**Background**

Electrical contractors need a ground rod kit for substations, masts and buildings. It is a vertical earth electrode that carries lightning, fault and static current into the soil. One installer drives it with a sledge or a hand-held power hammer and measures the earth resistance. If the reading is too high, the installer drives it deeper with parts from further kits.

**Goals**

- Reach at least 2.0 m deep with one kit, leaving the top 150 mm of the electrode free in an inspection pit for the earth conductor.
- Give no more than 50 ohms in soil of 100 ohm metres at that depth.
- Let the installer work from the ground: the struck face never stands higher than 1.4 m.
- Stay extendable after driving. Blows must not spoil the end that takes the next length.
- Last 30 years in the ground.

**Constraints**

- Volume: 50,000 kits a year.
- Mass: no more than 4 kg a kit, carried by one person.
- Driving: repeated hammer blows peaking at 30 kN for about a millisecond, in soil with stones.
- Withdrawal: an upward pull of 6.7 kN must not part the electrode.
- Fault current: 10 kA for 1 s, heating no part by more than 300 K.
- Environment: permanently buried in wet or dry soil, connected to copper earth conductors.
- Standard: corrosion protection of the electrode to UL 467.
- Connection: trade size 5/8 earth clamps and weld moulds, which need a round shank of 14.10 to 14.35 mm.
- Site work: must be possible with hand tools alone, where there is no power supply.
- Cost: a mid-priced product bought by the pallet. Buyers pay for long life, but compare prices.

The designer's answer:

**How long, and in how many pieces**

The clamp fixes the shank, so length is my first real choice. For a rod of length L and diameter d, the earth resistance is ρ/(2πL) × (ln(8L/d) − 1). Diameter sits inside the logarithm, so a thicker rod would help little anyway. Depth does the work.

A single rod long enough for 2.0 m of depth and the free 150 mm starts with its head above 2.1 m, far over the 1.4 m limit. The electrode must come in sections. Two sections of 1000 mm would leave only about 1.87 m in the ground once 150 mm stays free. Two of 1200 mm leave 2.27 m, which gives 43 ohms. A third rod would lower that further, but adds 1.5 kg and breaks the 4 kg limit. Two rods of 1200 mm it is.

**Getting the blow from steel to steel**

The joint has three jobs: pass a 30 kN blow, hold a 6.7 kN pull, and open again so that the next rod can go on. A plain taper sleeve wedges tight under the hammer, but only friction holds it against a pull. A threaded pin in drilled rod ends keeps the outside smooth. However, an 8 mm hole leaves at most 99 mm² of the steel core to butt, or 303 MPa under the blow, and it leaves the cut steel edges facing the soil.

I choose threaded rod ends in an outside sleeve, the coupler. Its thread runs right through, with no wall in the middle, so the rods meet face to face. Each end face is flat and 12.5 mm across, or 123 mm², so the blow gives 30,000/123 = 244 MPa. I order a cold-drawn core with 450 MPa yield. The face is slightly smaller than the thread's root, so a little spreading at its edge does not reach the thread.

The faces must meet before anything else stops them. Each rod has 29 mm of thread, 58 mm for two, and the coupler has 56 mm between its counterbores. That leaves 2 mm in hand before both run-outs jam.

A driving stud applies the same idea at the top. It screws through the upper half of the coupler until its end bears on the rod, and its head stays 10 mm clear of the sleeve. Hitting the coupler itself would send every blow through bronze threads. The stud comes out for each extension and is used again.

The thread follows from the shank. Rolling needs a blank close to the pitch diameter. For 5/8-11 UNC class 2A that is 14.20 to 14.34 mm, and a 14.29 mm bar suits both this and the clamps. M16 has a pitch diameter of about 14.5 to 14.7 mm, too large for this bar. The 2.309 mm pitch gives a lead angle of 2.9 degrees, so the joints lock themselves by friction once the ends are tightened together.

**Skin and core**

Solid copper lasts, but two rods would take 3.4 kg of it, and its yield leaves little margin over 244 MPa. Zinc-coated steel is strong, but the zinc is eaten away when it is tied to copper conductors. Stainless steel resists too much: about 4.5 milliohms a metre, which at 10 kA for 1 s means some 700 K.

Copper-bonded steel answers all three. UL 467 asks for 0.254 mm of copper, which makes 11 mm² of copper around 149 mm² of S355 steel. Together they have about 0.68 milliohm a metre. In one second 10 kA puts 68 kJ into each metre, which stores about 0.6 kJ per kelvin: a rise of 110 K, and nearer 150 K as the warming metal resists more.

I buy the bar already drawn and bonded. The shop straightens it, cuts it, chamfers the ends and rolls both threads. A cut thread would be 1.4 mm deep and go straight through the skin. Rolling pushes the copper along with the steel and raises the crests to 15.875 mm. Only the end faces and chamfers are bare. Both ends are alike, so a rod cannot go in upside down.

**The sleeve that follows the point**

The coupler stays buried beside copper, so it is aluminium bronze CuAl10, with no zinc to leach out. It is 60 mm long and 22 mm across, with 3 mm of wall outside the thread. If the pressed rod ends carried no current at all, the sleeve would warm by about 240 K at its knurled section, taking 8% of copper's conductivity. Both ends taper to 18.5 mm, so it slides through the soil either way. Two knurled bands, 22.4 mm over the crests, give a pipe wrench its grip.

At 100,000 a year I turn and knurl it from hollow bar and tap it through. The counterbores are 16.2 mm wide, just clear of the tap, and leave a 1.15 mm land at each mouth.

**A separate point**

I could point the rod itself, but then the two ends would differ, and the point would be soft steel under thin copper. A separate tip can be hardened, and the rod keeps its flat end. The tip is C45, turned from bar, then quenched, tempered and blued. It is 20 mm across with a 60 degree cone. A tip as wide as the couplers would spare them from widening the hole, but would leave more loose soil along the first rod.

The rod stands on a flat floor 22.5 mm down the tip's socket. A deeper socket would run into the cone, so 6.5 mm of the rod's thread stays outside. A longer tip would cover those turns, but they carry copper already, so I save the steel.

The stud is also C45. Turning it from 23 mm bar would waste about 45% of the metal, so it is cold-headed from wire in two blows, thread-rolled, hardened and blued. No finished parts are bought in: there are no washers, pins or seals.

**On site**

The tip goes on the first rod until it bottoms, then a coupler goes on the other end, then the stud. The installer drives until the joint is less than 140 mm above ground, takes the stud out, screws in the second rod until the ends meet, adds the second coupler and the stud, and drives again.

**Verdicts**

- Depth: met, 2.27 m with 150 mm left free.
- Earth resistance: 43 ohms by calculation, with soil closed around the rod. To be tested, for the reason below.
- Striking height: met. It starts at 1.27 m, and the second rod stays under 1.4 m if the joint is driven to within 140 mm of the ground.
- Mass: met, 3.35 kg.
- Pull of 6.7 kN: met by calculation for the pull alone. The highest stress is in the tip's ring around its relief, which is down to 100 mm² at the floor: 6700/100 = 67 MPa, against 430 MPa yield for tempered C45. The rod's thread root sees 50 MPa of 450, and the coupler's knurled section 40 of some 180. The wrench's preload comes on top, so a tightening torque has to be worked out before release.
- Blow of 30 kN and extendable ends: 244 MPa against 450 MPa yield. Repeated blows are to be tested, in stony soil too.
- Fault current: about 150 K in the rod, if the steel core carries its full share of an alternating current, and about 240 K in a coupler, against 300 K. To be tested.
- Clamp and weld mould: met, 14.29 mm within the 14.10 to 14.35 mm they need.
- Corrosion protection: the bar's skin is 0.254 mm, just what UL 467 asks, so the order must make that its least thickness. Its continuity over the rolled threads is to be tested. The tip has no copper, so it is not protected: it may rust away and expose the lowest rod's steel end. This stays open: the buyer must be asked whether bare steel may stay at the point; if not, the tip must be coppered. Without the tip 2.25 m stay in the ground, so rust would have to climb 250 mm up the core, or 8 mm a year for 30 years, before the depth fell short. The test of life must show that it is slower.
- Life of 30 years: to be tested.
- Hand tools only: met, with a hammer, pipe wrenches, and a strap wrench for the rods, whose copper a toothed jaw would cut.
- Volume of 50,000 kits a year: not shown. Cycle times and machine capacity have to be worked out.
- Cost: not costed.

Some weak spots remain open. The tip and couplers open a hole of 20 to 22.4 mm around a 14.29 mm shank, so contact is poor until the soil settles: the gap must be filled with thin mud as the rods go down. Only friction locks the joints, and the driving test must show that it holds. The stud and the rods share one thread, so the installer must hold the coupler with a second wrench while backing the stud out. If the stud is not screwed right down, the blow goes through the bronze threads, so the kit needs an instruction to wrench it tight before driving.

Finally, 30 kN is ten times the load that would slowly buckle a 1.2 m rod held sideways only at its two ends, about 2.9 kN. The blow lasts a millisecond, while one sideways swing of the rod takes about 50, so a bow has little time to grow. Even so, the first blows should be light and square.

design.py (build123d, millimetres) builds the pieces and their assembly, and ends with product, the parts list, where each made piece names the folder of its shop programs. Its other words: bodies: what moves as one, the first standing still; joints: a tree, each at 0 in the pose drawn; stops: copies that meet at the end of a range; order: each copy with the way it comes from, and how far; show: about six seconds of the product at work; stands: false if it is held, hung or bolted down; mounted: what a wall, door or bench holds; comes_out: pulls right out; digs: goes into the ground; carries: the load of its use; yearly: how many are made in a year; spec: the ratings, loads, sizes and flows of such a product; tools: tool points with their payload.

FILE: design.py
"""Sectional copper-clad steel ground rod: a tip, two rods, two couplers and a driving stud.

Stud, rods and tip butt end to end, so that the hammer's blow passes from steel to steel
and the threads only hold the string together.
"""
from math import cos, pi, radians, sin, tan

from build123d import *


# Every joint is 5/8-11 UNC, class 2A in 2B
THREAD_D = 15.875
PITCH = 2.309
SHANK_D = 14.29  # 9/16 inch, of rod and stud: within the 2A pitch diameter, 14.20 to 14.34, so it rolls to gauge
THREAD_L = 29  # full thread, rolled on each rod end and on the stud
END_D = 12.5  # flat end faces that butt, just under the thread's root
MOUTH_D = 16.2  # lead-in of each inside thread, just clear of the tap

# Rod: copper-bonded steel; over the copper its shank is trade size 5/8, for earth clamps and weld moulds
ROD_L = 1200
COPPER = 0.254  # the bar's skin to UL 467; the threads are rolled into it, so it covers them too

# Coupler
COUPLER_D = 22
COUPLER_L = 60
COUPLER_END_D = 18.5
TAPER_L = 7
TAPER_BLEND = 10
MOUTH_L = 2  # lets the rod ends meet before their run-outs jam
KNURL_D = 22.4  # over the crests
KNURL_W = 8.5
KNURL_GAP = 16  # smooth waist between the two bands
KNURL_DEPTH = 0.4
KNURL_PITCH = 1.6
KNURL_ANGLE = 30

# Driving stud
HEAD_D = 23
HEAD_H = 14.5
HEAD_CROWN = 0.6
HEAD_EDGE = 1
HEAD_GAP = 10  # keeps the head off the coupler
STUD_L = COUPLER_L / 2 + HEAD_GAP  # reaches the rod
NECK_R = 1

# Tip
TIP_D = 20
TIP_L = 39
TIP_ANGLE = 60
TIP_NOSE = 0.6
TIP_EDGE = 0.6
SOCKET_L = 22.5  # as deep as the cone allows; the rod stands on its flat floor
RELIEF_D, RELIEF_W = 16.2, 4  # the thread runs out here at full depth, so that the rod reaches the floor

END_CHAMFER = (THREAD_D - END_D) / 2
APEX_Z = TIP_NOSE - TIP_NOSE / sin(radians(TIP_ANGLE / 2))  # of the cone, before its nose is rounded
SHOULDER_Z = APEX_Z + TIP_D / 2 / tan(radians(TIP_ANGLE / 2))
KNURL_Z = (KNURL_GAP + KNURL_W) / 2
SOCKET_THREAD_L = SOCKET_L - RELIEF_W
FOOT_Z = TIP_L - SOCKET_L
JOINT_Z = FOOT_Z + ROD_L
TOP_Z = JOINT_Z + ROD_L
HEIGHT = TOP_Z + STUD_L + HEAD_H + HEAD_CROWN
STANDING = (Align.CENTER, Align.CENTER, Align.MIN)


def make_rod():
    """Core and skin as one bar, alike at both ends; rolling raises the threads above the shank."""
    with BuildPart() as rod:
        Cylinder(SHANK_D / 2, ROD_L, align=STANDING)
        with Locations((0, 0, 0), (0, 0, ROD_L - THREAD_L)):
            Cylinder(THREAD_D / 2, THREAD_L, align=STANDING)
        rims = rod.edges().filter_by(GeomType.CIRCLE).sort_by(Axis.Z)
        chamfer([rims[0], rims[-1]], END_CHAMFER)
    return rod.part


def knurled_band():
    """A diamond knurl: vee grooves of both hands."""
    lead = pi * KNURL_D / tan(radians(KNURL_ANGLE))
    teeth = round(pi * KNURL_D * cos(radians(KNURL_ANGLE)) / KNURL_PITCH)
    root, reach = KNURL_D / 2 - KNURL_DEPTH, 1.5 * KNURL_DEPTH
    with BuildPart() as groove:
        with BuildLine():
            path = Helix(lead, KNURL_W + 2, KNURL_D / 2)
        with BuildSketch():
            Polygon((root, 0), (root + reach, -reach), (root + reach, reach), align=None)
        sweep(path=path, is_frenet=True)
    with BuildPart() as band:
        Cylinder(KNURL_D / 2, KNURL_W)
        for hand in (groove.part, groove.part.mirror(Plane.XZ)):
            with Locations((0, 0, -KNURL_W / 2 - 1)), PolarLocations(0, teeth):
                add(hand, mode=Mode.SUBTRACT)
    return band.part


def make_coupler():
    """A sleeve about its middle, tapped right through."""
    half, band = COUPLER_L / 2, knurled_band()
    with BuildPart() as coupler:
        with BuildSketch(Plane.XZ) as outline:
            Polygon((0, 0), (COUPLER_D / 2, 0), (COUPLER_D / 2, half - TAPER_L),
                    (COUPLER_END_D / 2, half), (0, half), align=None)
            fillet(outline.vertices().group_by(Axis.Y)[1], TAPER_BLEND)
            mirror(about=Plane.XZ)
        revolve(axis=Axis.Z)
        with Locations((0, 0, KNURL_Z), (0, 0, -KNURL_Z)):
            Cylinder(KNURL_D / 2, KNURL_W, mode=Mode.SUBTRACT)
            add(band)
        with Locations(Plane.XY.offset(half), Plane.YX.offset(half)):
            CounterBoreHole(THREAD_D / 2, MOUTH_D / 2, MOUTH_L)
    return coupler.part


def make_stud():
    """Stands on the end that bears on the rod; the crown keeps the hammer's blow central."""
    top = STUD_L + HEAD_H
    with BuildPart() as stud:
        with BuildSketch(Plane.XZ) as outline:
            with BuildLine():
                Polyline((0, top + HEAD_CROWN), (0, 0), (SHANK_D / 2, 0), (SHANK_D / 2, STUD_L),
                         (HEAD_D / 2, STUD_L), (HEAD_D / 2, top))
                TangentArc((0, top + HEAD_CROWN), (HEAD_D / 2, top), tangent=(1, 0))
            make_face()
            fillet(outline.vertices().group_by(Axis.X)[1].sort_by(Axis.Y)[-1], NECK_R)
            fillet(outline.vertices().group_by(Axis.X)[-1], HEAD_EDGE)
        revolve(axis=Axis.Z)
        Cylinder(THREAD_D / 2, THREAD_L, align=STANDING)
        chamfer(stud.edges().sort_by(Axis.Z)[0], END_CHAMFER)
    return stud.part


def make_tip():
    """Point down, with a blind threaded socket; the rod's last turns stand above it, in the hole that it opens."""
    with BuildPart() as tip:
        with BuildSketch(Plane.XZ) as outline:
            Polygon((0, APEX_Z), (TIP_D / 2, SHOULDER_Z), (TIP_D / 2, TIP_L),
                    (-TIP_D / 2, TIP_L), (-TIP_D / 2, SHOULDER_Z), align=None)
            fillet(outline.vertices().group_by(Axis.Y)[0], TIP_NOSE)
            fillet(outline.vertices().group_by(Axis.Y)[-1], TIP_EDGE)
            split(bisect_by=Plane.YZ)
        revolve(axis=Axis.Z)
        with Locations((0, 0, TIP_L)):
            CounterSinkHole(THREAD_D / 2, MOUTH_D / 2, SOCKET_L, counter_sink_angle=90)
        with Locations((0, 0, FOOT_Z)):
            Cylinder(RELIEF_D / 2, RELIEF_W, align=STANDING, mode=Mode.SUBTRACT)
    return tip.part


def thread(male, start, end):
    return {"male": male, "d": THREAD_D, "pitch": PITCH, "from": [0, 0, start], "to": [0, 0, end]}


if __name__ == "__main__":
    rod, coupler = make_rod(), make_coupler()
    assembly = Compound(children=[
        Location((0, 0, 0)) * make_tip(),  # Tip-1
        Location((0, 0, FOOT_Z)) * rod,  # Rod-1
        Location((0, 0, JOINT_Z)) * coupler,  # Coupler-1
        Location((0, 0, JOINT_Z)) * rod,  # Rod-2
        Location((0, 0, TOP_Z)) * coupler,  # Coupler-2
        Location((0, 0, TOP_Z)) * make_stud(),  # Driving stud-1
    ])

UNSCREWED = 360 * round((COUPLER_L / 2 + 5) / PITCH)  # degrees until an end is clear of its coupler

product = {
    "name": "Sectional copper-clad steel ground rod",
    "yearly": 50000,
    "pieces": {
        "Tip": {"folder": "tip", "material": "steel C45", "finish": "blackened steel",
                "threads": [thread(False, TIP_L, TIP_L - SOCKET_THREAD_L)]},
        # Cut from copper-bonded bar with a cold-drawn core of S355J2C+C; the core alone names the material
        "Rod": {"folder": "rod", "material": "structural steel S355", "finish": "copper",
                "threads": [thread(True, 0, THREAD_L), thread(True, ROD_L, ROD_L - THREAD_L)]},
        # Aluminium bronze, bare and brass-yellow: over 80% copper and no zinc to lose, as direct burial asks
        "Coupler": {"folder": "coupler", "material": "bronze CuAl10", "finish": "brass",
                    "threads": [thread(False, COUPLER_L / 2 - MOUTH_L, MOUTH_L - COUPLER_L / 2)]},
        "Driving stud": {"folder": "stud", "material": "steel C45", "finish": "blackened steel",
                         "threads": [thread(True, 0, THREAD_L)]},
    },
    # The tip and the couplers unscrew too, but stay tight on their rod while it is driven
    "bodies": {
        "first section": ["Tip-1", "Rod-1", "Coupler-1"],
        "second section": ["Rod-2", "Coupler-2"],
        "stud": ["Driving stud-1"],
    },
    # Both threads lock themselves, and are preloaded by the end faces at their stops
    "joints": [
        {"name": "extend", "type": "screw", "on": "first section", "moves": "second section",
         "at": [0, 0, JOINT_Z], "axis": [0, 0, 1], "pitch": PITCH, "range": [0, UNSCREWED], "comes_out": True},
        {"name": "stud", "type": "screw", "on": "second section", "moves": "stud",
         "at": [0, 0, TOP_Z], "axis": [0, 0, 1], "pitch": PITCH, "range": [0, UNSCREWED], "comes_out": True},
    ],
    "stops": [
        {"joint": "extend", "at": 0, "between": ["Rod-2", "Rod-1"]},
        {"joint": "stud", "at": 0, "between": ["Driving stud-1", "Rod-2"]},
    ],
    # Each piece is screwed on along the straight way given, and tightened with a pipe wrench
    "order": [
        {"put": ["Rod-1"]},
        {"put": ["Tip-1"], "from": [0, 0, -1], "travel": SOCKET_L + 5},
        *[{"put": [copy], "from": [0, 0, 1], "travel": COUPLER_L / 2 + 5}
          for copy in ("Coupler-1", "Rod-2", "Coupler-2", "Driving stud-1")],
    ],
    "show": [
        {"move": {"stud": UNSCREWED}, "seconds": 1.5},
        {"move": {"extend": UNSCREWED}, "seconds": 1.5},
        {"move": {"extend": 0}, "seconds": 1.5},
        {"move": {"stud": 0}, "seconds": 1.5},
    ],
    "stands": False,
    "mounted": ["Rod-1"],  # held by the soil along its length
    "digs": ["Tip-1", "Rod-1", "Coupler-1", "Rod-2"],
    "carries": [{"on": ["Driving stud-1"], "newtons": 6700, "way": [0, 0, 1]}],  # pulling the string back out
    "spec": {
        "size": [HEAD_D, HEAD_D, HEIGHT],
        "grams": 3350,  # with the copper
        "volts": 0, "amps": 0, "watts_lost": 0,  # at earth potential until a fault
        "ka": 10,  # for one second
        "hz": 50,
        "loads": [{"on": "Driving stud-1", "newtons": 30000, "way": [0, 0, -1], "at": [0, 0, HEIGHT]}],
        "mates": [["Rod-2", "5/8-11 UNC"], ["Coupler-2", "5/8-11 UNC"], ["Rod-2", "earth clamp 5/8"]],
        "swap": {"pull": [0, 0, 1], "grip": "Driving stud-1", "release": "stud", "live": False, "tools": True},
    },
}
